Subject: Survey drone for our field crews

Hello,

We map pipelines, quarries and farmland with our own crews, and we pay for every repair. We need a battery-electric fixed-wing survey drone that takes off and lands vertically, because our sites rarely have a strip. We expect to take 150 a year.

A flight should last 90 minutes at about 22 m/s with our mapping camera. The camera weighs 450 g, has a body of 62 x 100 mm and fixes by four M3 threads, 48 x 80 mm apart. Its 60 mm lens looks straight down and reaches 62 mm below the fixing face. Some jobs carry other sensors of up to 2 kg. Our permit stops at 13 kg at take-off, everything included.

We already own chargers and a large stock of lithium packs: 22.8 V, 27 Ah, 210 x 65 x 90 mm, 2.45 kg each. Please use them, as many as you need.

The aircraft travels in an estate car, so no piece may be longer than 1.3 m. Two people should rig it within 15 minutes, with one small hand tool at most. It must stand 3 g, in gusts and on landing. We fly only in dry weather, but it stands in full sun between flights. Anyone beside it must be able to stop every motor by hand, even if the autopilot hangs.

Crews break things. They should be able to change whatever breaks most on site, and the dearer parts should survive.

We aim at 9,000 euros each, without packs and camera. The builder is a light fabrication shop that works in plastic, wood and metal. It doesn't laminate composites, and its tooling has to pay for itself at this volume.

Regards,
Head of flight operations

# The design

**What 13 kg and 90 minutes ask for**

At the permit's limit the aircraft weighs 13 x 9.81 = 128 N. With a lift-to-drag ratio of 10 (assumed, with stopped rotors in the stream), cruise needs 12.8 N x 22 m/s = 281 W of thrust power, or about 470 W from the packs at 60% efficiency. Ninety minutes take 705 Wh. Four minutes of hover at about 2.4 kW add 160 Wh.

One pack holds 616 Wh, which is too little. Two in series hold 1,231 Wh at 45.6 V, and 80% of that is 985 Wh, enough for the 865 Wh. A third pack would break the mass limit. So 4.9 kg of the 13 is battery.

**Four rotors that lift and one propeller that pushes**

Tilting rotors would save the separate cruise drive. But each tilt joint needs an actuator and leads that flex, just where crews break things. A tail-sitter needs neither, but it would stand 1.5 m tall under a 2.5 m wing in the wind. I choose four fixed lift rotors and a pusher at the tail. The price is the drag of the stopped rotors.

The rotors measure 420 mm and stand 796 mm apart fore and aft, which leaves about 55 mm between each disc and the wing's edges. The balance point lies near 485 mm from the nose, ahead of their middle at 538, so the front pair carries 57%, or 36 N each. Momentum theory gives 36^1.5 / √(2 x 1.225 x 0.139) = 370 W, and about 570 W at the shaft with a figure of merit of 0.65. At 6,700 rpm that is 0.81 N m. The motors give 1.0 N m continuously and 1.6 at peak, nearly twice hover thrust.

The cruise motor gives 0.9 N m at 9,000 rpm, 850 W, against about 400 W needed. Its 203 mm pitch then advances 30 m/s.

**A wing that still flies slowly enough**

The wing spans 2.5 m with 0.56 m² of area. At a lift coefficient of 1.2 it stalls at √(2 x 128 / (1.225 x 0.56 x 1.2)) = 17.6 m/s. A 2 m wing with the same mean chord would stall near 20 m/s, too close to 22.

The stabiliser sits on top of the fin, above the height of the propeller's disc. The lower fin is the third leg and keeps the 381 mm propeller 49 mm off the ground.

**Breaking it down to 1.3 m**

The whole aircraft is 1,520 mm long, so the tail comes off at station 1024. The fuselage is then 1,046 mm long, and each wing panel 1,150 mm with its locating pin. Wings and stabiliser lock with thumb screws, and the arms with threaded collars. The tail's oval spigot takes four M3 screws, the only ones that need a key, as the propellers travel on their motors. Power and signals pass through contacts in the same joints.

**One rectangular joiner for lift and twist**

At 3 g half the wing lifts 191 N, about 0.53 m out. At the cheeks that hold the joiner, 78 mm out, this bends it by 191 x 0.45 = 86 N m. The joiner is a carbon tube, 36.8 x 16.8 with 1.5 walls, and its section modulus of 850 mm³ gives about 100 MPa, against roughly 400 for carbon tube with plies at 0 and 45 degrees.

A rear rotor at its peak, with the front one stopped, twists the wing by 70 x 0.482 = 34 N m. A round joiner would leave that to the small pin at the rib. The rectangular one takes it at 34,000 / (2 x 540 x 1.5) = 21 MPa. It slides in a 40 x 20 box spar with 0.1 mm of play a side. A milled aluminium block joins box, boom tube and outer spar.

**Skins without laminating**

The shop can't lay up composites, and injection tools for metre-long skins won't pay back at 150 a year. The skins are therefore vacuum-formed ABS from hollow tools: 1 mm on fuselage and tail, 0.5 on the wing, 0.4 on the stabiliser. This asks for shapes parted in flat planes, with sides drafted by 1.5°.

Thin ABS buckles, so wing and stabiliser get a moulded lattice of rigid foam with spanwise webs at most 15 mm apart. At 29 mm a flat field of the wing's skin would buckle at 4 to 6.5 MPa, but 3 g brings 6.5 and 25 K of sun another 5. At 15 mm it bears 4 x (29 / 15)² = 15 MPa, for about 0.12 kg more foam. Solid foam would weigh more.

Inside, laser-cut birch plywood locks together by tenons and half laps, so it sets its own positions without a large jig. Fittings of awkward shape are nylon, sintered without tools. Arm sockets, plugs and collars are turned, motor mounts milled. Spars and arm tubes are bought carbon.

**Arms and gear under knocks**

An arm is a 25 x 1 carbon tube. At 70 N of peak thrust it sees 70 x 0.242 = 17 N m, about 40 MPa. From a rear rotor the 22 x 1 boom tube in the wing sees 70 x 0.464 = 32 N m, about 98 MPa, so a knock breaks the wing first. That tube needs a thicker wall, or the arm a weaker section. A key lets it into a socket of its own rotor's hand only, so a hurried swap can't reverse a rotor. The controller rides on the motor mount's lid, in the rotor's wash.

The front gear is a bent bow of 7075 plate, 30 x 5 mm. With 3 g on both front feet each takes 191 N, 165 mm beyond the saddle: 31.5 N m. Between the bolt holes 21 mm of width is left, so the stress is about 360 MPa, below the 470 or so at which 7075-T6 yields. The same 3 g on one foot takes it past yield. The bow then bends, and four screws change it.

**Steering**

An aileron has 0.025 m² on a mean chord of 47 mm. At 22 m/s and full throw it needs about 296 x 0.025 x 0.047 x 0.3 = 0.1 N m. The 0.7 N m servo gives 1.0 at the hinge through an 18 mm arm and a 27 mm horn. All four surfaces use this servo and linkage. Their hinges are aramid tape, which also closes the gap.

**Power, leads and the stop button**

All five drives at their peak draw 4 x 45 + 35 = 215 A. The 150 A pack plugs allow 300 A in bursts. The board has a socket and a 50 A fuse for each drive, so one fault leaves the rest alive. The pack plugs are the isolator. These fuses don't guard the leads from packs to board, so a slow main fuse of 150 A sits in the link between the packs, on the spar former. It has to carry the 215 A peak for 10 s and open within 15 s at 300 A. By then the 8 AWG leads, with 185 W and 29 J/K a metre, are 185 x 15 / 29 = 96 K warmer, which their silicone stands. A short between the two leads of one pack bypasses this fuse, and only the pack's own protection acts there. Do your packs break a short themselves? If not, each needs its own fuse, which isn't in the model yet.

The latching button on the spine cuts the supply of the buffer that signals all five controllers, so it doesn't depend on the autopilot. Two hoses run from ports in the flanks to the airspeed unit and one from the pitot tube. The compass sits in the nose, close to the packs, so plus and minus leads run side by side. I estimate 5 µT of disturbance in hover, still to be measured.

**Building and repairing it**

The plywood frame, with the joiner in it, is bonded into the lower shell and closed by the upper one. Wings, tail and stabiliser are closed round their own frames. Packs go in before the wings, so that the aircraft stands firm with one wing on. Arms come off by their collars, and propellers, gear, servos and electronics by screws, plugs or tape. A wing is glued shut, so a crushed panel is changed whole.

**Against the request**

- 90 minutes at 22 m/s: to be tested. The estimate needs 865 of 985 Wh.
- 13 kg at take-off: missed by the sum. The mass budget is 11.0 kg with the camera, but with ABS skins the parts add up to about 12.45 kg, and cables, paint and adhesive bring about 0.75 more. That is 13.2 kg, over the limit, so the first aircraft must be weighed. It must lose these 0.2 kg and whatever the stop buttons on the wings and any thicker boom tubes add; the cruise motor, with twice the power that level flight needs, and the plywood are the first places to save, as far as the climb and the 3 g tests allow.
- 2 kg of payload: missed with two of your packs. About 1.0 kg fits before cables, paint and adhesive, and about 0.25 kg after. The full 2 kg needs packs of about 3.9 kg together on the first count, and 3.15 on the second. Would you buy such packs for these jobs? At 3.15 kg they last about (985 x 3.15 / 4.9 - 160) / 470 = 1.0 hours. They also move the balance point aft, which must be checked before such a flight.
- 3 g: by these sums the joiner holds, and so do the gear's bow on two feet and the wing's skins where webs back them, with 15 MPa against 11.5 from 3 g and sun. The seats of joiner and bow in plywood and nylon and the wing's outer spar are to be tested, and so are the skins behind the root plugs, where the plug's wires leave 61 x 40 mm without webs. The tail boom and its joint still need a sum for 3 g on the tail foot. On one front foot 3 g is missed: the bow sees about 720 MPa and bends. One of 7 mm would see 370, but weighs more. Do you want it?
- Pieces under 1.3 m: met, 1.15 m.
- Camera and pack sizes: met. The camera's holes are 48 x 80 mm apart, its lens ends 19 mm above the window, and the two packs have 212 x 132 mm.
- One tool: met, a hex key for the tail. Fifteen minutes: to be tested.
- Hand stop: missed. The wiring provides it, to be tested, but the button lies behind the front rotors, so with these running a hand reaches it through the 436 mm between their discs. That is a weak spot. Each wing must get a stop button too, as near the tip as its thickness allows, about 0.5 m outside the discs. This takes more contacts at the wing roots, and they and the leads must be doubled, so that one break doesn't stop all motors in flight. The root plugs, the circuit and the buttons' seats in the thin wing have to be worked out.
- Dry weather: met. Hatches have no seals.
- Full sun: shown only for the wing's skins. The heat of packs and electronics in the closed fuselage has to be worked out, as it may need vents.
- On-site repair: met for arms, propellers and gear, not for a wing's skin. That the dearer parts survive is missed at the arms, until the boom tube outlasts them. Whether the gear gives way first is to be tested.
- 9,000 euros: not costed. Formed skins, laser-cut frames, bought tubes and the shared servo linkage serve it. Parts, labour and tools at 150 a year must be summed before release.

**Not yet in the model that follows**

- Stop buttons on the wings: no crew flies before they are in.
- The saved weight: no take-off above 13 kg.
- Boom tubes that outlast the arms, or weaker arms.
- A fuse for each pack, unless the packs break a short themselves.

design.py (build123d, millimetres) builds the pieces and their assembly, and ends with product, the parts list, where each made piece names the folder of its shop programs. Part 1 of 4:

FILE: design.py
"""Baby Shark 260: an electric 4 + 1 lift-and-cruise survey aircraft.

The airframe is laid out in aircraft axes: X aft from the nose, Y to the right, Z up from the wing's chord plane.
CRAFT stands it on its gear with the nose toward +y.
"""

import math
from functools import cache

from build123d import *


CUT, KEEP = Mode.SUBTRACT, Mode.INTERSECT
AFT, RIGHT, UP = Vector(1, 0, 0), Vector(0, 1, 0), Vector(0, 0, 1)
GROUND = 240  # chord plane above the floor
CRAFT = Location((0, 0, GROUND), (0, 0, -90))

HULL_WALL, TAIL_WALL, STAB_WALL, WING_WALL, FLAP_WALL = 1, 1, 0.4, 0.5, 0.7  # the least that forming leaves
DRAFT = math.tan(math.radians(1.5))
SEAM = 0.075  # half the bond line between two skins
BOND = 0.16  # epoxy between a skin and what is bonded to it
THICK_SHEET = 0.08  # more room where the sheet is hardly drawn and stays thicker
BURR = (0.45, 0.35)  # scraped off the inner edge of an opening in a thin skin: wide, deep
PLAY, HATCH_PLAY = 0.3, 0.5
PLY, ROOT_PLY, STOP_PLY = 3, 6, 9

# Fuselage and tail boom: station, half width, height, depth, fullness below
HULL = [(0, 0, 0, 0, 2.2), (29, 46, 24, 52, 2.3), (67, 69, 38, 83, 2.5), (105, 83, 47, 104, 2.7), (143, 92, 53, 118, 2.9), (190, 95, 57, 124, 3),
        (280, 95, 58, 124, 3), (430, 95, 56, 124, 3), (490, 95, 56, 124, 3), (590, 93, 53, 121, 3), (696, 84, 48, 103, 2.8), (790, 65, 42, 75, 2.6),
        (865, 46, 37, 52, 2.4), (940, 34, 34, 37, 2.2), (990, 31.5, 33, 33, 2.2), (1090, 31.5, 33, 33, 2.2), (1270, 31, 32, 32, 2.2),
        (1400, 27, 27, 27, 2), (1500, 27, 27, 27, 2)]
TOP_FULLNESS = 2.2
NOSE_FLAT, TAIL_JOINT, TAIL_END = 0.3, 1024, 1430
ROOT = 122  # wing joint, from the centre line
BLEND_X, BLEND_Y, BLEND_Z = 17, 9, {1: 5, -1: 12}  # fillet from wing stub to fuselage: along, across, above and below

# Sections: per cent of the chord, and the height there; the last third is straight
WING_TOP = [(0, 0), (1.5, 2.1), (7, 4.8), (19, 7.4), (35, 8.3), (52, 7.45), (68, 5.44), (76, 4.08), (84, 2.72), (92, 1.36), (100, 0)]
WING_BOTTOM = [(0, 0), (1.5, 1.3), (7, 2.4), (19, 2.9), (35, 2.65), (50, 2.1), (70, 1.26), (85, 0.63), (100, 0)]
TAIL_SIDE = [(0, 0), (1.5, 1.7), (7, 3.6), (18, 5.1), (32, 5.6), (48, 5.25), (62, 4.37), (74, 2.99), (86, 1.61), (100, 0)]
EDGE = 1.1  # half the thickness of a trailing edge
RIB_END = 17  # ribs stop so far ahead of it

# Flying surfaces: leading edge as (span, station) from the tip inward; trailing edge as (station on the centre line, sweep)
WING = dict(lead=[(1250, 686), (1243, 657), (1220, 616), (1150, 564), (1020, 515), (850, 474), (650, 442), (428, 408), (260, 385), (122, 371), (60, 365)],
            trail=(654, 0.033), top=WING_TOP, bottom=WING_BOTTOM, wall=WING_WALL, both_ways=True)
STAB = dict(lead=[(368, 1410), (365, 1368), (353, 1338), (325, 1321), (200, 1303), (40, 1280), (0, 1277)],
            trail=(1442, 0), top=TAIL_SIDE, bottom=TAIL_SIDE, wall=STAB_WALL + THICK_SHEET, both_ways=True)
FIN = dict(lead=[(240, 1293), (130, 1260), (80, 1239), (52, 1216), (30, 1186), (0, 1176), (-30, 1212), (-60, 1268), (-140, 1315), (-260, 1362)],
           trail=(1428, 0), top=TAIL_SIDE, bottom=TAIL_SIDE, wall=TAIL_WALL, both_ways=False)
STAB_Z, FIN_TOP, FIN_FOOT, FIN_PLUG = 217, 202, -226, 16
STAB_SPAR_X, STAB_INCIDENCE = 1367, -3  # nose down, so that cruise takes only 5 degrees of up elevator
STAB_AXES = Pos(STAB_SPAR_X, 0, STAB_Z) * Rot(0, STAB_INCIDENCE, 0) * Pos(-STAB_SPAR_X, 0, 0)
FIN_AXES = Rot(90, 0, 0)  # the fin's span is Z, its top side the left

# Control surfaces: hinge ends as (station, span), the horn's place along the span, the servo cover's depth below the hinge, the throw
AILERON = dict(on=WING, axes=Pos(), hinge=((616, 570), (652, 1093)), horn=645, cover=16.2, throw=20)
ELEVATOR = dict(on=STAB, axes=STAB_AXES, hinge=((1402, -319), (1402, 319)), horn=144, cover=15, throw=20)
RUDDER = dict(on=FIN, axes=FIN_AXES, hinge=((1382, 46), (1382, 198)), horn=125, cover=16.8, throw=25)
HINGE_GAP, END_GAP, FLAP_SKIN, FLAP_RIM, FLAP_BEVEL, TAPE = 0.5, 1, 0.8, 0.95, 36, 0.2
# Linkages, in link axes: x aft, y along the hinge from the horn, z up from the hinge
SERVO_SHAFT, SERVO_ARM, HORN_EYE, HORN_TANG, HORN = (-55, -6), 18, (4, -27), (12, 26), 1.5
SERVO_X, SERVO_Y, SERVO_THICK, SERVO_LUG = (-79, -49), (-34, -4), 10, 1.5
SERVO_SCREWS = [(-82, -19), (-46, -19)]
SERVO_BAY, SERVO_COVER, SERVO_TRAY_TOP = ((-88, -38), (-48, 6)), 1, 1
SERVO_SOCKET, SOCKET_SIZE, SERVO_PLUG = (-88, -41, -3), (12, 9, 4), (7, 7)  # beside the servo, through the frame's front wall; the plug's length in it and out of it
COVER_SCREWS = [(x, y) for x in (-84, -42) for y in (-33, -8)]
CLEVIS, CLEVIS_THREAD, CLEVIS_PIN, PUSHROD_D, PUSHROD_THREAD = 17, 6, 1.5, 2, 11

# Inside the wing, a carbon box takes the lift and the boom's torque, 22 N m at most, from the boom block to the joiner, which slides into it;
# a carbon tube runs on toward the tip
SPAR_AT, SPAR_BOX, BOX_WALL, BOX_PLAY, JOINER_HALF = (454, 5), (40, 20), 1.5, 0.1, 262
JOINER = tuple(size - 2 * (BOX_WALL + BOX_PLAY) for size in SPAR_BOX)
BLOCK_ZS, BLOCK_BARREL, BLOCK_FILLET, BLOCK_SHOULDER, TONGUE, TONGUE_WALL = (-6.2, 14.5), 27.4, 5.5, 16, 22, 2
BOSS_AT, BOSS_D, BOSS, BOSS_FILLET = (2, 20, 4), 20, 38, 2  # from the middle of the boom block
OUTER_SWEEP, OUTER_SPAR_D, OUTER_SPAR, OUTER_SEAT = 10, 16, 500, 3
AILERON_RIB, TIP_RIB, RIB_NOSE, WEB_TENON = 567.5, 1095.5, 10, 4
LOOM_GROOVE, LEAD_GROOVE, LEAD_X = 17, 4, 540
# A core is a lattice of rigid foam, 150 kg/m3; it ends where it would be too thin to mould, and foaming adhesive fills the rest
CORE_WEB, WEB_FOOT, CELL_PITCH, CELL_CORNER, CORE_NOSE, CORE_TAIL, LAST_CELL = 5, 3.7, 15, 2, 6, 24, 1200
CORE_ZS, CORE_END, BOX_WINDOW, POD_BRIDGE_END = (-14, 25), 12, (449, 335), 575
AILERON_ROOM_TOP, STAB_ROOM_TOP = 13, 10
PIN, PIN_D, PIN_LONG, PIN_BUSH_D = (585, 4.5), 5, 28, 7  # it finds its bush before the lug and the plug meet anything
LUG_Z, LUG_WIDE, LUG, LUG_TIP, LUG_HEAD, LOCK_SEAT = 8, 12, 4, 104, (18, 8), 20
ROOT_PLUG = (526, 7)

# Inside the stabiliser and the fins
STAB_SPAR_D, STAB_RIB, STAB_BLOCK = 6, 321.5, 18
STAB_SEAT, CAP_INSERT, TAIL_LEAD, SPRING_PINS = 5.5, -11, (1340, -11), (8, 3, 7)  # in the stabiliser's axes
FIN_SPAR_X, FIN_SPAR_FOOT, CAP_TENON, KEEL = 1350, -170, (5, 5), 8

# Field plugs are D-subminiature, shell B at the wing roots and shell A at the tail; depths run back from the middle of a mated pair
SHELL_B, SHELL_A = dict(flange=53, screws=47, nose=38.4, body=41.3), dict(flange=39.2, screws=33.3, nose=24.7, body=27.5)
PLUG_HIGH = dict(flange=12.5, nose=7.9, body=10.7)
PLUG_FLANGE, PLUG_BOSS, PLUG_TERMINAL = (3.2, 4), 11, 16

# Lift booms; u runs outward from a pod's end
BOOM_Y, POD_D, POD, POD_SCREW = 428, 30, (404, 672), 17
POD_BORE, POD_TUBE_D, POD_TUBE_SEAT, POD_CABLE_ANGLE, POD_CABLE_D = 27.8, 22, 11, 70, 14
ARM, ARM_D, TUBE_WALL = 264, 25, 1  # pod's end to rotor axis
SOCKET_IN, SOCKET_OUT, SOCKET_BORE, SOCKET_NECK, SOCKET_NECK_D, COLLAR_THREAD = 31, 18, 25, 22, 26, (30, 1)
FLANGE_D, FLANGE_END, PLUG_END, ARM_SCREW = 28, 22, 56, 49
PLUG_BORE, KEY_U, KEY_D = 17.5, 12, 3  # the key is in its slot before the contacts meet; it lies on top for a clockwise rotor, below for the others
CONTACTS_D, CONTACTS_LONG, CONTACTS_TAIL_D, CONTACTS_TAIL = 22, 9, 19, 6
CONTACTS_FACE, KEY_FOOT, SOCKET_KEY_U, SOCKET_KEY_D = {1: 0.6, -1: -0.1}, {1: 8.2, -1: 9.2}, -6.5, 2  # in the plug (1) and the socket (-1)
COLLAR_D, COLLAR = 34, (1, 31)
RING_CORD, RING_GROOVE, RING_GROOVE_D = 1.5, (25, 27), 27.4  # an O-ring, squeezed by a fifth, keeps the collar from shaking loose
MOUNT_D, MOUNT_HALF, MOUNT_WALL, MOUNT_TOP, MOUNT_NECK, MOUNT_SEAT = 58, 14, 1.5, 2.5, 66, 33
EAR_X, EAR_Y, EAR_HALF, EAR_FLARE, SLIT_X, SLIT = 62, 17, 6, 53, 36, 1
MOUNT_BORE, MOUNT_CABLE_D, MOUNT_FILLET, LID_THREAD = ARM_D + 0.1, 18, 6.5, 7
LID, LID_SCREW_Y, MOUNT_VENT_R, MOUNT_VENT_D = 1, 24.5, 20, 8
LIFT_CONTROLLER, CONTROLLER_PLUG, CONTROLLER_NOSE = (44, 22, 12), (14, 8, 8), 6  # the plugs pass through the arm and the mount's cable way
SUPPLY_PLUG_AT, PHASE_PLUG_AT = (-12, -5.5), (12, 5.5)
LIFT_MOTOR = dict(d=56, high=36, base=7, circle=25, screw=3, face=22)
LIFT_PROP = [(8, 9, 9), (28, 9, 10), (45, 11, 17), (65, 12, 24), (85, 12.5, 26), (120, 12, 22), (160, 11, 15), (190, 9.5, 9), (204, 7, 6.5), (210, 1, 5)]  # radius, ahead, behind
LIFT_PITCH, LIFT_HUB, PROP_SCREW_R, PROP_PLATE, PROP_PLATE_D = 137, 6, 6, 2, 20
PROP_ANGLES = (0, -4, 9, 1)  # front right, rear right, front left, rear left

# Cruise drive
CRUISE_MOTOR = dict(d=50, high=44, base=9, circle=30, screw=4, face=26)
CRUISE_PROP = [(8, 10, 10), (30, 10, 10), (55, 13, 15), (85, 14, 17), (125, 12, 15), (160, 9, 11), (182, 6, 7), (190.5, 2, 3)]
CRUISE_PITCH, CRUISE_HUB, CRUISE_SHAFT = 203, 12, 24
DRIVE_PIN_R, DRIVE_PIN_D, PROP_WASHER = 9.5, 3, 3
FIREWALL_D, FIREWALL_LONG, FIREWALL_WALL, FIREWALL_SCREW, FIREWALL_VENT_R = 46, 16, 3, 10, 15
FIREWALL_RIM_D, FIREWALL_RIM, RING_LONG, RING_SEAT_R, RING_SEAT_D = 50, 2, 28, 25.2, 6.6
AIR_INLETS, AIR_INLET_D = [(x, y) for x in (1104, 1124, 1144) for y in (-22, 22)], 8  # under the boom, for controller and motor
ESC_BAY, ESC_BAY_HALF, ESC_BAY_Z, ESC_LID_Z, ESC_LID = (1092, 1180), 25, 22, 31.5, 1.5
ESC_SINK, ESC_SCREWS = (1143.5, 45, 31), [(x, y) for x in (1102, 1172) for y in (-20, 20)]

# Hatches, in plan as (station, half width, corner radius), and what stands on the spine
FRONT_HATCH = [(65, 0, 150), (79, 64, 14), (135, 87, 150), (365, 87, 12)]
CENTRE_HATCH = [(458, 78, 12), (620, 78, 300), (696, 72, 12)]
LATCHES = [(341, 59), (341, -59), (671, 0)]
LATCH_SCREWS, LATCH_SLOT, BOLT_DEPTH, BOLT_THROW, BOLT_TIP = [(x, y) for x in (-10, 10) for y in (-6, 6)], (12, 4), 4.5, 7, 30
LATCH_BODY, BOLT_HOLE = (28, 17, 8), 3.8
HINGE_X, HINGE_Y, HINGE_Z, HINGE_WIDE, KNUCKLE = 457, 45, 58.5, 14, 4
LEAF_SCREW, LEAF_SEAT, M2_NUT = (10, 44), 5, 1.6  # from the pin and from the centre line; the head's seat above the skin
HATCH_OPEN, STAY_Y, STAY, STAY_ZS = 105, 35, (10, 0.6), (22, 32)  # a webbing stay keeps it off the stop button and the front latches
BUTTON, LAMP, GNSS_X, ANTENNA_X = (449, 0), (445, -18), 735, 918
GNSS_D, GNSS_Z = 66, 49
LOCK, ROOT_NOTCH = (484, 110), (496, 538)
TAIL_SCREWS = [(x, y) for x in (1013, 1060) for y in (-11, 11)]
SPIGOT_SCREWS = [(1002, y) for y in (-11, 11)]  # from below: they hold the spigot's nose down, as the tail foot's load presses it
STAB_SCREWS = (1307, 1373)
PITOT, PITOT_Z, PITOT_D, PITOT_SCREW_X = (-22, 78), -7, 4, 33  # it takes only the total pressure
STATIC_PORT, STATIC_PORT_D = (270, -30), 4  # one in each straight flank, so that sideslip cancels
SMA_D, SMA_LONG, SMA_NUT, AERIAL = 6.35, 8, 1.8, (9, 26)  # SMA bulkhead socket, thread 1/4-36

# Inside the fuselage: stations of the formers' middles, heights of the decks' upper faces
NOSE_FORMER, BATTERY_FORMER, FRONT_FORMER, SPAR_FORMER, REAR_FORMER, BOOM_FORMER = 63.5, 143.5, 367.5, 434, 698.5, 860
GEAR_FORMERS = (191.5, 222.5)
FORMER_FLAT = 92.4  # at the wing, formers stay clear of the crease of its fillet
HATCH_ARCHES = (89.5, 322.5, 652.5)
SILL_Z, DOWEL_Z, TENON, SMALL_TENON, LONGERON, LAP, LEDGE = 20, 26, 40, 20, 9, 4.5, 10
SILL_TENONS = dict(nose=(24, SMALL_TENON), front=(77, 10))  # from the centre line, width
CHEEK_Y, CHEEK_ZS, CHEEK_END, CHEEK_TENON = 78, (-13, 22), 481, (-9, 9)
TRAY_Z, TRAY_HALF, PACK, STRAPS, STRAP = -88, 66, (210, 65, 90), (204, 305), 20
PACK_HANDLE, PACK_STOP = (70, 15, 18), (80, 14)
PACK_PLUG, PACK_PLUG_SIZE, PACK_POLES, PACK_SCREWS = (30, 24), (26, 13, 20), 12, 36
PACK_NOSE, PACK_FLANGE, PACK_SOCKET = 10, 4, 18
MAIN_FUSE, FUSE_Z, FUSE_POLES = (58, 17, 14), 10.5, 40  # on the spar former, above the power board
BOARD, BOARD_Z, BOARD_HOLES, BOARD_POST = (100, 70, 1.6), -44, [(x, y) for x in (-44, 44) for y in (-29, 29)], 8
BATTERY_PADS, BATTERY_HOLE, REGULATOR_PLUG, SENSE_PLUG = ((-7, 27), (7, 27)), 5, (18, -29), (22, 28)  # plus, minus
# XT60 sockets for the drives: middle, and the way from minus to plus
DRIVE_SOCKETS = [((x, y), -math.copysign(90, y)) for x in (-41, 41) for y in (11, -11)] + [((-14, -28), 0)]
XT60, XT60_PITCH, XT60_HOLE, XT60_PLUG, XT60_NOSE = (16, 8, 12), 7.2, 4.5, 9, 7
LOOM_HOLE, SIDE_HOLE = (68, -36, 26), (80, -24, 10)
FLOOR_Z, CAMERA_X, DAMPER, PAYLOAD_PLATE = -57, 530, 12, 1.5
DAMPERS = [(CAMERA_X + x, y) for x in (-40, 40) for y in (-45, 45)]
CAMERA_SCREWS = [(x, y) for x in (-24, 24) for y in (-40, 40)]
BELLY_PORT, BELLY_Z, WINDOW, WINDOW_SCREWS = (90, 84), -124.5, 1.5, [(x, y) for x in (-37, 37) for y in (-34, 34)]
SHELF_X, SHELF_POST, PAD = 638, 28, 4
SHELF_POSTS = [(SHELF_X + x, y) for x in (-36, 36) for y in (-48, 48)]
TAIL_PLUG_X, TAIL_SOCKET_WALL, COUPLER_END, COUPLER_BOND, INSERT_DEPTH = 986.3, 3.5, 1072, (0.2, 0.5), 5.6

GEAR_PLAN = [(0, 188, 218), (95, 188, 218), (210, 201, 221)]  # from the centre line, leading edge, trailing edge
GEAR_KNEE, GEAR_ANKLE, GEAR, GEAR_BEND, SADDLE, FOOT = 48, 177, 5, 35, 1.5, 3  # bent at seven thicknesses
GEAR_SCREWS, GEAR_BLOCK_Z = [(x, y) for x in (198, 211) for y in (-20, 20)], -110
GEAR_WALL_HALF, GEAR_WALL_TOP, GEAR_TENONS = 54, -96, [((hand * 36, hand * 48), (-108, -100)) for hand in (1, -1)]


# ------------------------------------------------------------------ lines of the airframe

def faired(table, at):
    """The table's values at a place, on curves that never overshoot and that leave the first row as a round end does."""
    run = [math.sqrt(abs(row[0] - table[0][0])) for row in table]
    s = math.sqrt(max((at - table[0][0]) * math.copysign(1, table[1][0] - table[0][0]), 0))
    k = min(sum(r <= s for r in run), len(run) - 1) - 1
    step, values = run[k + 1] - run[k], []
    t = (s - run[k]) / step
    for col in range(1, len(table[0])):
        rate = lambda i: (table[i + 1][col] - table[i][col]) / (run[i + 1] - run[i])
        rates = [(rate(max(i - 1, 0)), rate(min(i, len(run) - 2))) for i in (k, k + 1)]
        p, q = (2 * a * b / (a + b) if a * b > 0 else 0 for a, b in rates)
        values.append((1 - t) ** 2 * ((1 + 2 * t) * table[k][col] + t * step * p) + t * t * ((3 - 2 * t) * table[k + 1][col] + (t - 1) * step * q))
    return values


def spread(a, b, count):
    return [a + (b - a) * k / (count - 1) for k in range(count)]


def polar(r, degrees):
    return r * math.cos(math.radians(degrees)), r * math.sin(math.radians(degrees))


ROLL = [polar(1, a)[::-1] for a in range(-24, 91, 6)]  # a ball that rolls along the inside of a skin


@cache
def hull(x, inset=0):
    """Half width, height, depth and lower fullness of the fuselage, so far inside its face."""
    rolled = [[size - inset * c for size in faired(HULL, x - inset * s)[:3]] for s, c in ROLL]
    return (*(min(sizes) for sizes in zip(*rolled)), faired(HULL, x)[3])


def hull_half(x, side, inset=0):
    width, height, depth, full = hull(x, inset)
    return (width, height, min(TOP_FULLNESS, full)) if side > 0 else (width, depth, full)


def oval(width, high, n, count=21):
    """Half a superellipse from one end of its width to the other; its sides lean in by the draft."""
    rays = [(math.cos(a), abs(math.sin(a))) for a in spread(0, math.pi, count)]
    return [((width - DRAFT * high * s * r) * c * r, high * s * r) for c, s in rays for r in [(abs(c) ** n + s ** n) ** (-1 / n)]]


def hull_y(x, z, inset=0):
    width, high, n = hull_half(x, 1 if z > 0 else -1, inset)
    return (width - DRAFT * abs(z)) * (1 - abs(z / high) ** n) ** (1 / n)


def hull_z(x, y, side=1):
    width, high, n = hull_half(x, side)
    if x > TAIL_JOINT:  # the tail is parted upright
        return side * (high - DRAFT * abs(y)) * (1 - abs(y / width) ** n) ** (1 / n)
    z = high
    for _ in range(4):
        z = high * (1 - abs(y / (width - DRAFT * z)) ** n) ** (1 / n)
    return side * z


def on_hull(x, y):
    """A place on the fuselage's back: z out of it, x aft."""
    z = lambda dx, dy: hull_z(x + dx, y + dy)
    return Plane((x, y, z(0, 0)), (2, 0, z(1, 0) - z(-1, 0)), (z(-1, 0) - z(1, 0), z(0, -1) - z(0, 1), 2)).location


def under_boom(x, y):
    """A place on the underside of the boom, which is as deep as it is high."""
    return Rot(180, 0, 0) * on_hull(x, -y)


def static_ports():
    x, z = STATIC_PORT
    return [Plane((x, hand * hull_y(x, z), z), AFT, (0, 2 * hand, hull_y(x, z - 1) - hull_y(x, z + 1))).location for hand in (1, -1)]


def chord(surface, y):
    """Stations of the leading and the trailing edge."""
    return faired(surface["lead"], abs(y) if surface["both_ways"] else y)[0], surface["trail"][0] + surface["trail"][1] * y


def lean(surface, y):
    """How much further along X a wall reaches where the leading edge is swept."""
    return min(math.hypot(1, chord(surface, y + 0.5)[0] - chord(surface, y - 0.5)[0]), 8)


def skin_z(surface, x, y, side=1, inset=0):
    """Height of a flying surface's top (side 1) or bottom (-1), so far inside its face."""
    lead, trail = chord(surface, y)
    table, reach = surface["top" if side > 0 else "bottom"], inset * lean(surface, y)

    def face(x):
        u = max(x - lead, 0) / (trail - lead)
        return faired(table, 100 * u)[0] * (trail - lead) / 100 + EDGE * math.tanh(5 * math.sqrt(u))

    return side * (min(face(x - reach * s) - inset * c for s, c in ROLL) if inset else face(x))


def foil(surface, y, side, inset=0):
    """Points (x, z) along one side of a section, from the nose aft."""
    lead, trail = chord(surface, y)
    lead, trail = lead + inset * lean(surface, y), trail - inset
    places = [lead + (trail - lead) * t * t * (1.5 - t / 2) for t in spread(0, 1, 22)]
    return [(lead, 0)] + [(x, side * max(side * skin_z(surface, x, y, side, inset), 0.05)) for x in places[1:]]


def room(surface, x, y):
    """Bottom and top of what may be bonded between the skins."""
    return [skin_z(surface, x, y, side, surface["wall"] + BOND) for side in (-1, 1)]


# ------------------------------------------------------------------ bodies that the skins are cut from

def box(xs, ys, zs):
    return Solid.make_box(*(abs(b - a) for a, b in (xs, ys, zs)), Plane((min(xs), min(ys), min(zs))))


def half_body(curves, side, skirt):
    """A loft through curves that stand on the parting plane z = 0; a drafted skirt reaches past that plane."""
    wires = []
    for curve in curves:
        points = [Vector(p) for p in curve]
        ends = points[-1], points[0]
        out = Vector(ends[0].X - ends[1].X, ends[0].Y - ends[1].Y).normalized() * 0.06
        feet = [Vector(p.X, p.Y, -side * skirt) + out * way * (skirt + side * p.Z) for p, way in zip(ends, (1, -1))]
        wires.append(Wire([Edge.make_spline(points, parameters=list(range(len(points)))),
                           Edge.make_line(ends[0], feet[0]), Edge.make_line(*feet), Edge.make_line(feet[1], ends[1])]))
    return Solid.make_loft(wires)


def hull_body(stations, side, inset, skirt):
    halves = [(x, hull_half(x, side, inset)) for x in stations]
    return half_body([[(x, y, side * (z - 0.4 * (1 - z / half[1]))) for y, z in oval(*half)] for x, half in halves], side, skirt)


def foil_body(surface, spans, side, inset, skirt):
    return half_body([[(x, y, z) for x, z in foil(surface, y, side, inset)] for y in spans], side, skirt)


def to_tip(surface, start, end, count):
    """Span stations that close up as the leading edge curves back."""
    fine = [end - (end - start) * t * t for t in spread(1, 0, 400)]
    run = [0]
    for a, b in zip(fine, fine[1:]):
        run.append(run[-1] + math.hypot(b - a, 3 * (chord(surface, b)[0] - chord(surface, a)[0])))
    return [fine[min(range(len(run)), key=lambda i: abs(run[i] - s))] for s in spread(0, run[-1], count)]


def wing_stub(side, inset, skirt):
    """The right wing root, which flares into the fuselage."""
    root = foil(WING, ROOT, side, inset)
    lead, trail = root[0][0], root[-1][0]
    flares = [(BLEND_X * (2 * u - 1), side * BLEND_Z[side] * math.tanh(4 * math.sqrt(u)) * math.tanh(5 * (1 - u))) for x, _ in root for u in [(x - lead) / (trail - lead)]]
    walls = [hull_y(x + dx, z + dz, inset) for (x, z), (dx, dz) in zip(root, flares)]
    return half_body([[(x + f * dx, y, z + f * dz) for (x, z), (dx, dz), wall in zip(root, flares, walls) for f in [1 - math.tanh((y - wall) / BLEND_Y)]]
                      for y in spread(ROOT + 9 + inset, ROOT / 2, 26)], side, skirt)


@cache
def fuselage_body(side, inset=0, skirt=4):
    """The upper (1) or lower (-1) half of the fuselage with its wing stubs, longer than the shell; with an inset, the room inside."""
    nose = NOSE_FLAT + inset
    body = hull_body([nose + 130 * t * t for t in spread(0, 1, 12)] + spread(nose + 155, TAIL_JOINT + 70 + inset, 36), side, inset, skirt)
    stub = wing_stub(side, inset, skirt + 0.5)
    return body.fuse(stub, stub.mirror(Plane.XZ))


@cache
def wing_body(side, inset=0, skirt=4, past=0):
    """The upper or lower half of the right wing with the boom's pod, which runs on by past."""
    body = foil_body(WING, to_tip(WING, ROOT - 30, WING["lead"][0][0] - 0.3 - 1.5 * inset, 44), side, inset, skirt)
    xs = (POD[0] - past, POD[1] + past)
    pod = Solid.make_cylinder(POD_D / 2 - inset, xs[1] - xs[0], Plane((xs[0], BOOM_Y, 0), UP * -side, AFT))
    return body.fuse(pod & box((0, 1000), (0, 1000), (-side * (skirt + 0.5), side * 50)))


@cache
def stab_body(side, inset=0, skirt=4):
    half = foil_body(STAB, to_tip(STAB, 0, STAB["lead"][0][0] - 0.3 - 1.2 * inset, 24), side, inset, skirt)
    return half.fuse(half.mirror(Plane.XZ))


def boom_and_fin(side, inset, skirt):
    sections = [(x, *hull_half(x, 1, inset)) for x in spread(TAIL_JOINT - 30, TAIL_END + 40, 22)]
    boom = half_body([[(x, y, side * (z - 0.4 * (1 - z / width))) for y, z in oval(high, width, n)] for x, width, high, n in sections], side, skirt)
    return boom, foil_body(FIN, spread(FIN_FOOT - 24, FIN_TOP + 24, 40), side, inset, skirt + 0.5)


@cache
def tail_body(side, inset=0, skirt=4):
    """The left (1) or right (-1) half of tail boom and fins, in the fin's axes, longer than the shell."""
    boom, fin = boom_and_fin(side, inset, skirt)
    return boom.fuse(fin)


def core_body(surface, spans):
    """The room between a flying surface's skins."""
    wires = []
    for y in spans:
        top, bottom = ([Vector(x, y, z) for x, z in foil(surface, y, side, surface["wall"] + BOND)] for side in (1, -1))
        wires.append(Wire([Edge.make_spline(run, parameters=list(range(len(run)))) for run in (top, bottom)] + [Edge.make_line(top[-1], bottom[-1])]))
    return Solid.make_loft(wires)


def skin(body, side, wall, xs=(-10, 1500), ys=(-1300, 1300), **inner):
    """One half of a body, trimmed to length, less the room inside it."""
    return (body(side) & box(xs, ys, (side * SEAM, side * 200))) - body(side, wall, 5, **inner)


@cache
def fuselage_skin(side):
    return skin(fuselage_body, side, HULL_WALL, xs=(-10, TAIL_JOINT - SEAM), ys=(SEAM - ROOT, ROOT - SEAM))


# ------------------------------------------------------------------ features and outlines

def block(xs, ys, zs, mode=Mode.ADD):
    add(box(xs, ys, zs), mode=mode)


def rod(start, way, d, length, mode=Mode.ADD):
    add(Solid.make_cylinder(d / 2, length, Plane(start, z_dir=way)), mode=mode)


def bore(places, d, depth, above=1):
    """Holes that go down the z of each place."""
    add([place * Solid.make_cylinder(d / 2, depth + above, Plane.XY.offset(-depth)) for place in places], mode=CUT)


def circles(centres, d, mode=CUT):
    with Locations(*centres):
        Circle(d / 2, mode=mode)


def panel(xs, ys, radius=0):
    """A rectangle between limits."""
    with BuildSketch() as sketch:
        with Locations((sum(xs) / 2, sum(ys) / 2)):
            sizes = abs(xs[1] - xs[0]), abs(ys[1] - ys[0])
            RectangleRounded(*sizes, radius) if radius else Rectangle(*sizes)
    return sketch.sketch.face()


def about(middle, size):
    return middle - size / 2, middle + size / 2


def mid(thickness):
    """Flat pieces lie evenly about z = 0, so that one serves left and right."""
    return Plane.XY.offset(-thickness / 2)


def through(outline, reach=150):
    """An outline in plan, cut right through."""
    add(Solid.extrude(Pos(0, 0, -reach) * outline, UP * 2 * reach), mode=CUT)


def pierce(body, side, wall, outlines=(), holes=()):
    """Openings in plan and holes (place, diameter) in a thin skin, scraped inside."""
    openings = [(outline, 150) for outline in outlines] + [(place * Face(Wire.make_circle(d / 2)), 3) for place, d in holes]
    for outline, reach in openings:
        way = outline.normal_at() * reach
        cutter, scraper = (Solid.extrude(Pos(-way) * face, way * 2) for face in (outline, Face(outline.outer_wire().offset_2d(BURR[0]))))
        add(cutter, mode=CUT)
        add(scraper & body(side, wall - BURR[1], 5), mode=CUT)


def hollow(outline, top=CORE_ZS[1]):
    """A pocket in a core's underside, or an opening right through it; it widens downward by the draft."""
    extrude(Pos(0, 0, top) * outline, top - CORE_ZS[0], dir=-UP, taper=-1)


def groove(route, d):
    """A round-topped groove in a core's underside, for a tube or cable along the route."""
    r, deep = d / 2, CORE_ZS[1] - CORE_ZS[0]
    foot = r + deep * DRAFT
    section = Face(Wire([Edge.make_three_point_arc((r, 0), (0, r), (-r, 0)), *Wire.make_polygon([(-r, 0), (-foot, -deep), (foot, -deep), (r, 0)], close=False).edges()]))
    for a, b in zip(route, route[1:]):
        run = Vector(b) - Vector(a)
        start = Plane(Vector(a) - run.normalized(), UP.cross(run), (run.X, run.Y, 0))
        add(Solid.extrude(start.location * section, run + run.normalized() * 2))


def line_through(a, b, shift=0):
    """The station of a line in plan, at any place along the span."""
    return lambda y: a[0] + (b[0] - a[0]) * (y - a[1]) / (b[1] - a[1]) + shift


def cells(ys, front, back, top=CORE_ZS[1]):
    """Openings of a core's lattice. The middles of its webs lie at the stations ys, on the lines front and back, and evenly between these."""
    for bay in zip(ys, ys[1:]):
        ends = min(bay) + WEB_FOOT / 2, max(bay) - WEB_FOOT / 2
        count = math.ceil(max(back(y) - front(y) for y in ends) / CELL_PITCH)
        webs = [spread(front(y), back(y), count + 1) for y in ends]
        for k in range(count):
            with BuildSketch() as cell:
                add(outline_of(*[[(webs[end][k + aft] + WEB_FOOT * (0.5 - aft), ends[end])] for end, aft in ((0, 0), (0, 1), (1, 1), (1, 0))]))
                chamfer(cell.vertices(), CELL_CORNER)
            yield Solid.extrude_taper(Pos(0, 0, CORE_ZS[0]) * cell.sketch.face(), UP * (top - CORE_ZS[0]), 1)


def core_edges(surface):
    """What lies beyond a core's trailing edge and its right tip."""
    tip = surface["lead"][0][0] - CORE_END
    corners = [(chord(surface, 0)[1] - CORE_END, -10), (chord(surface, tip)[1] - CORE_END, tip), (chord(surface, tip)[0] - 10, tip), (chord(surface, tip)[0] - 10, tip + 20),
               (chord(surface, tip)[1] + 10, tip + 20), (chord(surface, tip)[1] + 10, -10)]
    return outline_of(*[[p] for p in corners])


def mortise(ys, zs):
    """For a tenon between these limits."""
    return panel((min(ys) - 0.1, max(ys) + 0.1), (min(zs) - 0.1, max(zs) + 0.1))


def turned(profile):
    """A body of revolution about Z through (radius, z)."""
    add(Solid.revolve(Face(Wire.make_polygon([(r, 0, z) for r, z in profile])), 360, Axis.Z))


def outline_of(*runs):
    """A face inside runs of points; each run is a fair curve, and straight edges join their ends."""
    edges = []
    for run, after in zip(runs, runs[1:] + runs[:1]):
        if len(run) > 1:
            edges.append(Edge.make_spline([Vector(p) for p in run], parameters=list(range(len(run)))) if len(run) > 2 else Edge.make_line(*run))
        if (Vector(run[-1]) - Vector(after[0])).length > 1e-6:
            edges.append(Edge.make_line(run[-1], after[0]))
    face = Face(Wire(edges))
    return face if face.normal_at().Z > 0 else -face


def hull_outline(x, inset):
    """The fuselage's section as (Y, Z)."""
    return outline_of(oval(*hull_half(x, 1, inset)), [(-y, -z) for y, z in oval(*hull_half(x, -1, inset))])


def tail_outline(x, inset):
    width, high, n = hull_half(x, 1, inset)
    return outline_of([(y, z) for z, y in oval(high, width, n)], [(-y, -z) for z, y in oval(high, width, n)])


def former_outline(x):
    return hull_outline(min(about(x, PLY), key=lambda face: sum(hull(face)[:3])), HULL_WALL + BOND)


def deck_edge(xs, z):
    return [(x, hull_y(x, z, HULL_WALL + BOND)) for x in spread(*xs, 18)]


def deck_outline(xs, z):
    """The room in the fuselage at one height, in plan."""
    return outline_of(deck_edge(xs, z), [(x, -y) for x, y in deck_edge(xs, z)[::-1]])


def foil_outline(surface, y, inset):
    """A section as (X, Z)."""
    return outline_of(foil(surface, y, 1, inset)[::-1] + foil(surface, y, -1, inset)[1:])


def rib_outline(surface, y, start=0, end=None, thick=PLY, wall=None):
    far = y + math.copysign(thick / 2, y)
    return (foil_outline(surface, far, (wall or surface["wall"]) + BOND) & panel((start, end or chord(surface, far)[1] - RIB_END), (-50, 50))).face()


def hatch_outline(corners, shrink=0):
    """A hatch in plan, from its right half."""
    ring = corners + [(x, -y, r) for x, y, r in corners[::-1] if y]
    with BuildSketch() as sketch:
        Polygon(*[(x, y) for x, y, _ in ring[::-1]], align=None)
        for x, y, r in ring:
            fillet(sketch.vertices().sort_by_distance((x, y, 0))[0], r)
        if shrink:
            offset(amount=-shrink)
    return sketch.sketch.face()


def across(x):
    """Where a former stands."""
    return Plane.YZ.offset(x).location


def along(y):
    """Where a rib stands."""
    return Plane.XZ.offset(-y).location


def deck(z, thickness=PLY):
    """Where a deck lies whose upper face is at z."""
    return Pos(0, 0, z - thickness / 2)


def pointing(at, way, x_dir=None):
    return Plane(origin=at, x_dir=x_dir, z_dir=way).location


def to_left(place):
    """The place on the left side for a piece that is even about its own XY plane."""
    flip = lambda v: Vector(v.X, -v.Y, v.Z)
    plane = Plane(place)
    return Plane(flip(plane.origin), flip(plane.x_dir), -flip(plane.z_dir)).location


def both(*places):
    return [*places, *map(to_left, places)]


def both_upright(*places):
    """Right, then left, for pieces that are even about their own XZ plane."""
    return [*places, *(to_left(place) * Rot(180, 0, 0) for place in places)]


def mirrored(piece):
    with BuildPart() as part:
        add(piece.mirror(Plane.XZ))
    return part.part


# ------------------------------------------------------------------ fuselage

def root_notch(hand):
    """A nail's room to ease the wing off its plug."""
    return panel(ROOT_NOTCH, (hand * (ROOT - 3), hand * (ROOT + 6)), 2)


def belly_port(shrink=0):
    return panel(about(CAMERA_X, BELLY_PORT[0] - 2 * shrink), about(0, BELLY_PORT[1] - 2 * shrink), 8 - shrink)


def latch_slot(latch):
    with BuildSketch() as sketch:
        with Locations(latch):
            SlotOverall(*LATCH_SLOT)
    return sketch.sketch.face()


def latch_axes(latch):
    """The top of a latch's housing, whose edges bear on the inside of the curved hatch."""
    place = on_hull(*latch)
    corners = [(place * Pos(x, y)).position for x in about(0, LATCH_BODY[0]) for y in about(0, LATCH_BODY[1])]
    sag = max(corner.Z - hull_z(corner.X, corner.Y) for corner in corners) * place.z_axis.direction.Z
    return place * Pos(0, 0, -HULL_WALL - sag - SEAM)


def bolt_at(latch, x):
    """Where a latch's bolt passes a station, as (Y, Z)."""
    point = (latch_axes(latch) * Pos(x - latch[0], 0, -BOLT_DEPTH)).position
    return point.Y, point.Z


def leaf_screws(way):
    """Where the right and the left leaf are screwed to the deck (way -1) or the hatch (1)."""
    return [on_hull(HINGE_X + way * LEAF_SCREW[0], hand * LEAF_SCREW[1]) for hand in (1, -1)]


def make_upper_shell():
    with BuildPart() as part:
        add(fuselage_skin(1))
        for opening in (hatch_outline(FRONT_HATCH), hatch_outline(CENTRE_HATCH), root_notch(1), root_notch(-1)):
            through(opening)
        bore([on_hull(*BUTTON), on_hull(GNSS_X, 0)], 8.5, 3)
        bore([on_hull(*LAMP)], 5.5, 3)
        bore(leaf_screws(-1), 2.4, 3)
        bore([on_hull(ANTENNA_X, 0)], 6.5, 3)
        bore([on_hull(x, y) for x, y in TAIL_SCREWS if x < TAIL_JOINT], 3.4, 3)
        bore([Pos(PITOT_SCREW_X, 0, hull_z(PITOT_SCREW_X, 0))], 5, 4, above=2)
        bore([Pos(LOCK[0], hand * LOCK[1], skin_z(WING, LOCK[0], ROOT)) for hand in (1, -1)], 9, 4, above=3)
    return part.part


def make_lower_shell():
    with BuildPart() as part:
        add(fuselage_skin(-1))
        through(belly_port())
        bore([pointing((x, y, hull_z(x, y, -1)), -UP) for x, y in GEAR_SCREWS], 4.5, 3)
        bore([pointing((0, 0, PITOT_Z), -AFT)], PITOT_D + 0.5, 5)
        bore(static_ports(), STATIC_PORT_D + 0.2, 3)
        bore([under_boom(x, y) for x, y in SPIGOT_SCREWS], 3.4, 3)
    return part.part


def hatch(corners, latches, hinges=()):
    with BuildPart() as part:
        add(fuselage_skin(1))
        extrude(hatch_outline(corners, HATCH_PLAY), 100, dir=UP, mode=KEEP)
        for latch in latches:
            through(latch_slot(latch))
        bore([on_hull(*latch) * Pos(x, y) for latch in latches for x, y in LATCH_SCREWS] + list(hinges), 2.4, 3)
    return part.part


def make_front_hatch():
    return hatch(FRONT_HATCH, LATCHES[:2])


def make_centre_hatch():
    return hatch(CENTRE_HATCH, LATCHES[2:], leaf_screws(1))


def hatch_arch(x, half, dowel=False):
    """It stiffens a hatch and stands on the sill."""
    with BuildPart() as part:
        with BuildSketch(mid(PLY)):
            add(former_outline(x))
            add(panel((-half, half), (SILL_Z, 100)), mode=KEEP)
            if dowel:
                circles([(0, DOWEL_Z)], 4.1)
            else:
                with Locations((0, SILL_Z)):
                    Ellipse(half - 16, hull_z(x, 0) - SILL_Z - 12, mode=CUT)
        extrude(amount=PLY)
    return part.part


def make_dowel_arch():
    return hatch_arch(HATCH_ARCHES[0], 52, dowel=True)


def make_front_hatch_arch():
    return hatch_arch(HATCH_ARCHES[1], 80)


def make_centre_hatch_arch():
    return hatch_arch(HATCH_ARCHES[2], 72)


def hinge_leaf(way):
    """The forked leaf on the deck (way -1) or the tongued one on the hatch (1), right side; each is bonded and screwed."""
    tongue, fork = about(0, 4.8), [(-HINGE_WIDE / 2, -2.7), (2.7, HINGE_WIDE / 2)]
    seat = Pos(-HINGE_X, -HINGE_Y, -HINGE_Z) * leaf_screws(way)[0] * Pos(0, 0, LEAF_SEAT)
    with BuildPart() as part:
        with BuildSketch(Plane.XZ) as side:
            add(outline_of(*[[(way * x, z)] for x, z in [(0, 0), (13, -2.5), (18, -5.5), (18, -12), (2, -12), (2, -2)]]))
            fillet(side.vertices().sort_by_distance((way * 13, -2.5, 0))[0], 4)
        extrude(amount=HINGE_WIDE / 2, both=True)
        for y0, y1 in [about(0, 5.4)] if way < 0 else [(-HINGE_WIDE, tongue[0]), (tongue[1], HINGE_WIDE)]:
            rod((0, y0, 0), RIGHT, 2 * (KNUCKLE + PLAY), y1 - y0, CUT)
        for y0, y1 in fork if way < 0 else [tongue]:
            rod((0, y0, 0), RIGHT, 2 * KNUCKLE, y1 - y0)
        rod((0, -HINGE_WIDE, 0), RIGHT, 2.05 if way < 0 else 2.25, 2 * HINGE_WIDE, CUT)
        bore([seat], 2.4, LEAF_SEAT + 1)
        bore([seat], 4.6, 0, above=4)
        extrude(Pos(-30, -HINGE_Y, 0.15 - HINGE_Z) * across(0) * hull_outline(HINGE_X, 0), 60, dir=AFT, mode=CUT)
    return part.part


def make_right_deck_leaf():
    return hinge_leaf(-1)


def make_left_deck_leaf():
    return mirrored(hinge_leaf(-1))


def make_right_hatch_leaf():
    return hinge_leaf(1)


def make_left_hatch_leaf():
    return mirrored(hinge_leaf(1))


def deck_mortise(z, y=0, wide=TENON):
    """For the tenon of a deck whose upper face is at z."""
    return mortise(about(y, wide), (z - PLY, z))


def sill_mortises(end):
    y, wide = SILL_TENONS[end]
    return [deck_mortise(SILL_Z, hand * y, wide) for hand in (1, -1)]


def lap_y(x):
    return min(hull_y(face, PLY / 2, HULL_WALL + BOND) for face in about(x, PLY)) - LAP


def laps(x):
    """The notches in a former's edge in which the longerons are halved."""
    return [mortise((hand * lap_y(x), hand * 100), about(0, PLY)) for hand in (1, -1)]


def side_holes():
    circles([(hand * SIDE_HOLE[0], SIDE_HOLE[1]) for hand in (1, -1)], SIDE_HOLE[2])


def make_nose_former():
    with BuildPart() as part:
        with BuildSketch(mid(PLY)):
            add(former_outline(NOSE_FORMER))
            add(laps(NOSE_FORMER) + sill_mortises("nose"), mode=CUT)
            circles([(0, PITOT_Z)], PITOT_D + 0.2)
            with Locations((0, DOWEL_Z - 1.5)):
                SlotOverall(7.4, 4.3, rotation=90, mode=CUT)  # the hatch's dowel dips in it as the hatch is tipped
            circles([(y, -12) for y in (-38, 38)], 32)
            circles([(0, -60)], 24)
        extrude(amount=PLY)
    return part.part


def make_battery_former():
    """The packs' end stop."""
    with BuildPart() as part:
        with BuildSketch(mid(PLY)):
            add(former_outline(BATTERY_FORMER))
            add(panel((-100, 100), (-130, -12)), mode=KEEP)
            add(deck_mortise(TRAY_Z), mode=CUT)
            circles([(y, -48) for y in (-50, 0, 50)], 40)
        extrude(amount=PLY)
    return part.part


def make_gear_former():
    """It takes the gear block's tenons, carries the tray, and hands a landing on to both flanks and the longerons."""
    with BuildPart() as part:
        with BuildSketch(mid(PLY)):
            add(former_outline(GEAR_FORMERS[0]))
            add(panel((-100, 100), (-130, 7)), mode=KEEP)
            add(panel(about(0, 2 * TRAY_HALF + 6), (TRAY_Z - PLY, 20), 2.5), mode=CUT)
            add(panel(about(0, SMALL_TENON), (TRAY_Z - PLY, TRAY_Z - 0.2)))
            add(laps(GEAR_FORMERS[0]) + [mortise(*tenon) for tenon in GEAR_TENONS], mode=CUT)
            side_holes()
        extrude(amount=PLY)
    return part.part


def make_front_former():
    """The power board and its plugs are reached, and come out, through its window."""
    with BuildPart() as part:
        with BuildSketch(mid(PLY)):
            add(former_outline(FRONT_FORMER))
            add(panel((-FORMER_FLAT, FORMER_FLAT), (-130, 70)), mode=KEEP)
            add([deck_mortise(TRAY_Z), panel((-64, 64), (TRAY_Z + 6, 4), 10), panel((-32, 32), (-114, -98), 7)], mode=CUT)
            add(laps(FRONT_FORMER) + sill_mortises("front") + [mortise(about(hand * CHEEK_Y, ROOT_PLY), CHEEK_TENON) for hand in (1, -1)], mode=CUT)
            add([mortise(about(hand * PACK_PLUG[0], PACK_PLUG_SIZE[0]), about(PACK_PLUG[1], PACK_PLUG_SIZE[1])) for hand in (1, -1)], mode=CUT)
            circles([(y, PACK_PLUG[1]) for hand in (1, -1) for y in about(hand * PACK_PLUG[0], PACK_SCREWS)], 3.2)
            circles([bolt_at(latch, FRONT_FORMER) for latch in LATCHES[:2]], BOLT_HOLE)
            side_holes()
        extrude(amount=PLY)
    return part.part


def make_pack_stop():
    """It stands in the tray, against the front former."""
    with BuildPart() as part:
        with BuildSketch(mid(STOP_PLY)):
            add([panel(about(0, PACK_STOP[0]), (TRAY_Z, TRAY_Z + PACK_STOP[1])), panel(about(0, SMALL_TENON), (TRAY_Z - PLY, TRAY_Z))])
        extrude(amount=STOP_PLY)
    return part.part


def make_spar_former():
    """The joiner is bonded along its aft face, and the fuselage hangs from it by the cheeks."""
    with BuildPart() as part:
        with BuildSketch(mid(PLY)):
            add(former_outline(SPAR_FORMER))
            add(panel((-FORMER_FLAT, FORMER_FLAT), (-130, 70)), mode=KEEP)
            circles([(y, BOARD_Z + z) for y, z in BOARD_HOLES], 3.2)
            circles([(hand * LOOM_HOLE[0], LOOM_HOLE[1]) for hand in (1, -1)], LOOM_HOLE[2])
            add([deck_mortise(FLOOR_Z)] + [mortise(about(hand * CHEEK_Y, ROOT_PLY), CHEEK_ZS) for hand in (1, -1)], mode=CUT)
            add([panel((-45, 45), (20, 42), 10), panel((-36, 36), (-50, -10), 10), panel((-36, 36), (-110, -68), 10)], mode=CUT)
        extrude(amount=PLY)
    return part.part


def spar_section(size, grow=0):
    """Of the box or the joiner, as (X, Z)."""
    return panel(about(SPAR_AT[0], size[0] + 2 * grow), about(SPAR_AT[1], size[1] + 2 * grow))


def make_cheek():
    """It holds the joiner, passes through the spar former, and takes the wing's torque on to the front former."""
    face = FRONT_FORMER + PLY / 2
    with BuildPart() as part:
        with BuildSketch(mid(ROOT_PLY)):
            add([panel((face, CHEEK_END), CHEEK_ZS), panel((face - PLY, face), CHEEK_TENON)])
            add(spar_section(JOINER, 0.1), mode=CUT)
            circles([(face + x, sum(CHEEK_ZS) / 2) for x in (17, 43)], 19)
        extrude(amount=ROOT_PLY)
    return part.part


def make_rear_former():
    with BuildPart() as part:
        with BuildSketch(mid(PLY)):
            add(former_outline(REAR_FORMER))
            add([panel((-62, 62), (FLOOR_Z + 6, 8), 16), panel((-34, 34), (-90, FLOOR_Z - 10), 10)], mode=CUT)
            add(laps(REAR_FORMER) + [deck_mortise(SILL_Z), deck_mortise(FLOOR_Z)], mode=CUT)
            circles([bolt_at(LATCHES[2], REAR_FORMER)], BOLT_HOLE)
        extrude(amount=PLY)
    return part.part


def make_boom_former():
    with BuildPart() as part:
        with BuildSketch(mid(PLY)):
            add(former_outline(BOOM_FORMER))
            add(laps(BOOM_FORMER), mode=CUT)
            with Locations((0, -7)):
                Circle(31, mode=CUT)
        extrude(amount=PLY)
    return part.part


def longeron(end, *formers):
    """It laps both shells across their seam, and is halved into the formers, which sets their stations."""
    edge = deck_edge((formers[0] - PLY / 2, end), PLY / 2)
    with BuildPart() as part:
        with BuildSketch(mid(PLY)):
            add(outline_of(edge, [(x, y - LONGERON) for x, y in edge[::-1]]))
            add([mortise(about(x, PLY), (0, lap_y(x))) for x in formers], mode=CUT)
        extrude(amount=PLY)
    return part.part


def make_nose_longeron():
    return longeron(FRONT_FORMER + PLY / 2, NOSE_FORMER, *GEAR_FORMERS, FRONT_FORMER)


def make_aft_longeron():
    return longeron(TAIL_PLUG_X - PLUG_BOSS - 1, REAR_FORMER, BOOM_FORMER)


def make_hatch_sill():
    """It is open at the back, where a hand takes the battery plugs."""
    with BuildPart() as part:
        with BuildSketch(mid(PLY)):
            add(deck_outline((NOSE_FORMER + PLY / 2, FRONT_FORMER - PLY / 2), SILL_Z))
            for x, (y, wide) in zip((NOSE_FORMER, FRONT_FORMER), SILL_TENONS.values()):
                add([panel(about(x, PLY), about(hand * y, wide)) for hand in (1, -1)])
            add(hatch_outline([(HATCH_ARCHES[0] + 8, 50, 10), (BATTERY_FORMER - 6, 70, 10), (FRONT_FORMER + 8, 70, 4)]), mode=CUT)
        extrude(amount=PLY)
    return part.part


def make_hatch_ledge():
    face = REAR_FORMER - PLY / 2
    with BuildPart() as part:
        with BuildSketch(mid(PLY)):
            add([deck_outline((HATCH_ARCHES[2] - 10, face), SILL_Z), panel((face, face + PLY), about(0, TENON))])
            add(panel((HATCH_ARCHES[2] - 30, face - LEDGE), (-59, 59), 8), mode=CUT)
        extrude(amount=PLY)
    return part.part


def make_battery_tray():
    start, end = BATTERY_FORMER + PLY / 2, FRONT_FORMER - PLY / 2
    with BuildPart() as part:
        with BuildSketch(mid(PLY)):
            add([panel((start, end), (-TRAY_HALF, TRAY_HALF)), panel((start - PLY, end + PLY), about(0, TENON))])
            add([panel(xs, (hand * 14, hand * 54), 10) for xs in ((152, 184), (232, 290), (320, 350)) for hand in (1, -1)], mode=CUT)
            add([mortise(xs, about(0, SMALL_TENON)) for xs in [about(x, PLY) for x in GEAR_FORMERS] + [(end - STOP_PLY, end)]], mode=CUT)
        extrude(amount=PLY)
    return part.part

def make_payload_floor():
    with BuildPart() as part:
        with BuildSketch(mid(PLY)):
            add(deck_outline((SPAR_FORMER + PLY / 2, REAR_FORMER - PLY / 2), FLOOR_Z - PLY))
            add([panel(about(x, PLY), about(0, TENON)) for x in (SPAR_FORMER, REAR_FORMER)])
            circles([(CAMERA_X, 0)], 72)
            circles(DAMPERS + SHELF_POSTS, 3.2)
            add([panel((445, 478), (-70, 70), 10)] + [panel((502, 558), (hand * 44, hand * 74), 10) for hand in (1, -1)], mode=CUT)
            add([panel((580, 604), (-32, 32), 8), panel((674, 690), (-36, 36), 6)] + [panel((614, 662), (hand * 46, hand * 64), 8) for hand in (1, -1)], mode=CUT)
        extrude(amount=PLY)
    return part.part


def make_avionics_shelf():
    with BuildPart() as part:
        with BuildSketch(mid(PLY)):
            add(panel(about(SHELF_X, 88), (-56, 56), 8))
            circles(SHELF_POSTS, 3.2)
            add(panel(about(SHELF_X, 36), (-14, 14), 8), mode=CUT)
        extrude(amount=PLY)
    return part.part


def make_autopilot_pad():
    with BuildPart() as part:
        with BuildSketch(mid(PAD)):
            RectangleRounded(18, 40, 3)
        extrude(amount=PAD)
    return part.part


def make_payload_plate():
    with BuildPart() as part:
        with BuildSketch(mid(PAYLOAD_PLATE)):
            RectangleRounded(94, 104, 7)
            Circle(32, mode=CUT)
            circles([(x - CAMERA_X, y) for x, y in DAMPERS] + CAMERA_SCREWS, 3.4)
        extrude(amount=PAYLOAD_PLATE)
    return part.part


def belly_room(xs):
    """What may be bonded into the lower shell between two stations."""
    return hull_body(spread(xs[0] - 10, xs[1] + 10, 6), -1, HULL_WALL + BOND, 1)


def make_belly_frame():
    flange = about(CAMERA_X, BELLY_PORT[0] + 12)
    with BuildPart() as part:
        extrude(Pos(0, 0, BELLY_Z) * panel(flange, about(0, BELLY_PORT[1] + 10), 12), 10)
        add(belly_room(flange), mode=KEEP)
        extrude(Pos(0, 0, BELLY_Z) * belly_port(PLAY), 10)
        through(panel(about(CAMERA_X, 78), about(0, 72), 26))
        bore([pointing((CAMERA_X + x, y, BELLY_Z), -UP) for x, y in WINDOW_SCREWS], 1.7, 8)
    return part.part


def make_payload_window():
    with BuildPart() as part:
        with BuildSketch(mid(WINDOW)):
            RectangleRounded(BELLY_PORT[0] - 1, BELLY_PORT[1] - 1, 7.5)
            circles(WINDOW_SCREWS, 2.6)
        extrude(amount=WINDOW)
    return part.part


def make_pitot_block():
    face = NOSE_FORMER - PLY / 2
    with BuildPart() as part:
        block((PITOT_SCREW_X - 6, face), (-5, 5), (PITOT_Z - 5, PITOT_Z + 9))
        block((face - 3, face), (-14, 14), (PITOT_Z - 12, PITOT_Z + 14))
        rod((0, 0, PITOT_Z), AFT, PITOT_D + 0.1, face, CUT)
        rod((PITOT_SCREW_X, 0, PITOT_Z), UP, 3.2, 10, CUT)
        bore([Pos(PITOT_SCREW_X, 0, PITOT_Z + 9)], 4, 4)
    return part.part


def make_gnss_seat():
    with BuildPart() as part:
        rod((GNSS_X, 0, GNSS_Z), -UP, 46, 10)
        rod((GNSS_X, 0, GNSS_Z), -UP, 20, 10, CUT)
        add(Pos(0, 0, 0.15) * hull_body(spread(GNSS_X - 40, GNSS_X + 40, 6), 1, 0, 1), mode=CUT)
    return part.part


def make_gear_block():
    """Its walls are bonded and tenoned to both gear formers, so the belly's skin carries no landing."""
    xs = (GEAR_FORMERS[0] + PLY / 2, GEAR_FORMERS[1] - PLY / 2)
    with BuildPart() as part:
        block(xs, (-30, 30), (-130, GEAR_BLOCK_Z))
        block((xs[0] + 4, xs[1] - 4), (-12, 12), (GEAR_BLOCK_Z - 9, 0), CUT)
        for face, way in zip(xs, (1, -1)):
            block((face, face + 2 * way), about(0, 2 * GEAR_WALL_HALF), (-130, GEAR_WALL_TOP))
            for ys, zs in GEAR_TENONS:
                block((face - PLY * way, face), ys, zs)
        add(belly_room(xs), mode=KEEP)
        bore([Pos(x, y, GEAR_BLOCK_Z) for x, y in GEAR_SCREWS], 4.4, 20)
        bore([Pos(x, y, GEAR_BLOCK_Z) for x, y in GEAR_SCREWS], 5, 8)
    return part.part


def gear_line():
    """The middle of the bow's thickness as (Y, Z), from the centre line to the right tip."""
    top, sole = hull_z(GEAR_SCREWS[-1][0], 0, -1) - SADDLE - GEAR / 2, FOOT + GEAR / 2 - GROUND
    return [(0, top), (GEAR_KNEE, top), (GEAR_ANKLE, sole), (GEAR_PLAN[-1][0], sole)]


def make_gear_saddle():
    """It gives the flat bow a solid seat on the round belly."""
    xs, seat = GEAR_PLAN[0][1:], gear_line()[0][1] + GEAR / 2
    with BuildPart() as part:
        extrude(Pos(0, 0, seat) * panel(xs, (-34, 34), 2), 10)
        add(Pos(0, 0, -0.1) * hull_body(spread(xs[0] - 10, xs[1] + 10, 6), -1, 0, 1), mode=CUT)
        bore([pointing((x, y, seat), -UP) for x, y in GEAR_SCREWS], 4.5, 10)
    return part.part


def gear_plan():
    ring = [(lead, y) for y, lead, _ in GEAR_PLAN[1:]] + [(trail, y) for y, _, trail in GEAR_PLAN[:0:-1]]
    with BuildSketch() as sketch:
        add(outline_of(*[[p] for p in ring + [(x, -y) for x, y in ring[::-1]]]))
        fillet([v for v in sketch.vertices() if abs(v.Y) > GEAR_ANKLE], 9)
    return sketch.sketch.face()


def make_front_gear():
    line = gear_line()[1:]
    with BuildPart() as part:
        with BuildSketch(Plane.YZ):
            with BuildLine():
                FilletPolyline(*[(-y, z) for y, z in line[::-1]], *line, radius=GEAR_BEND + GEAR / 2)
                offset(amount=GEAR / 2)
            make_face()
        extrude(amount=300)
        extrude(gear_plan(), 300, dir=-UP, mode=KEEP)
        bore([Pos(x, y, line[0][1] + GEAR / 2) for x, y in GEAR_SCREWS], 4.5, GEAR + 1)
    return part.part


def plug_block(shell, what, grow, zs):
    """A field plug's flange or body, so much wider and higher, between two depths."""
    return box(about(0, shell[what] + grow), about(0, PLUG_HIGH[what] + grow), zs)


def plug_screws(shell, z):
    return [pointing((x, 0, z), -UP) for x in about(0, shell["screws"])]


def plug_pocket(shell, place):
    """A field plug is screwed in from the face of the joint, and so it comes out again; it has room to float on its bushes."""
    add([place * plug_block(shell, "flange", 1.2, (0, PLUG_FLANGE[1])), place * plug_block(shell, "body", 1.2, (0, PLUG_TERMINAL))], mode=CUT)
    bore([place * screw for screw in plug_screws(shell, PLUG_FLANGE[1])], 1.7, PLUG_BOSS)


def make_plug_seat():
    """Its spigot lies in the window of a root rib or stub rib; the socket's float takes up what is left."""
    back = PLAY + ROOT_PLY
    with BuildPart() as part:
        add(plug_block(SHELL_B, "flange", 1.2, (PLUG_FLANGE[1], back)))
        block(about(0, SHELL_B["body"] + 1.2), (-10, 10), (0, back), CUT)
        block(about(0, SHELL_B["flange"] + 7), about(0, PLUG_HIGH["flange"] + 8), (back, PLUG_BOSS))
        plug_pocket(SHELL_B, Pos())
    return part.part


def tail_plug_axes(way):
    """Of the tail's plug (way 1) or the fuselage's socket (-1)."""
    return pointing((TAIL_PLUG_X, 0, 0), AFT * way, RIGHT * -way)


def tail_plug_wall(way, holes):
    """The boss for a plug on a wall of the tail joint, and two lightening holes."""
    add(tail_plug_axes(way) * plug_block(SHELL_A, "flange", 4.4, (PLAY, PLUG_BOSS)))
    plug_pocket(SHELL_A, tail_plug_axes(way))
    bore([pointing((TAIL_PLUG_X, 0, z), AFT * -way) for z in holes], 9, PLAY + PLY + 1)
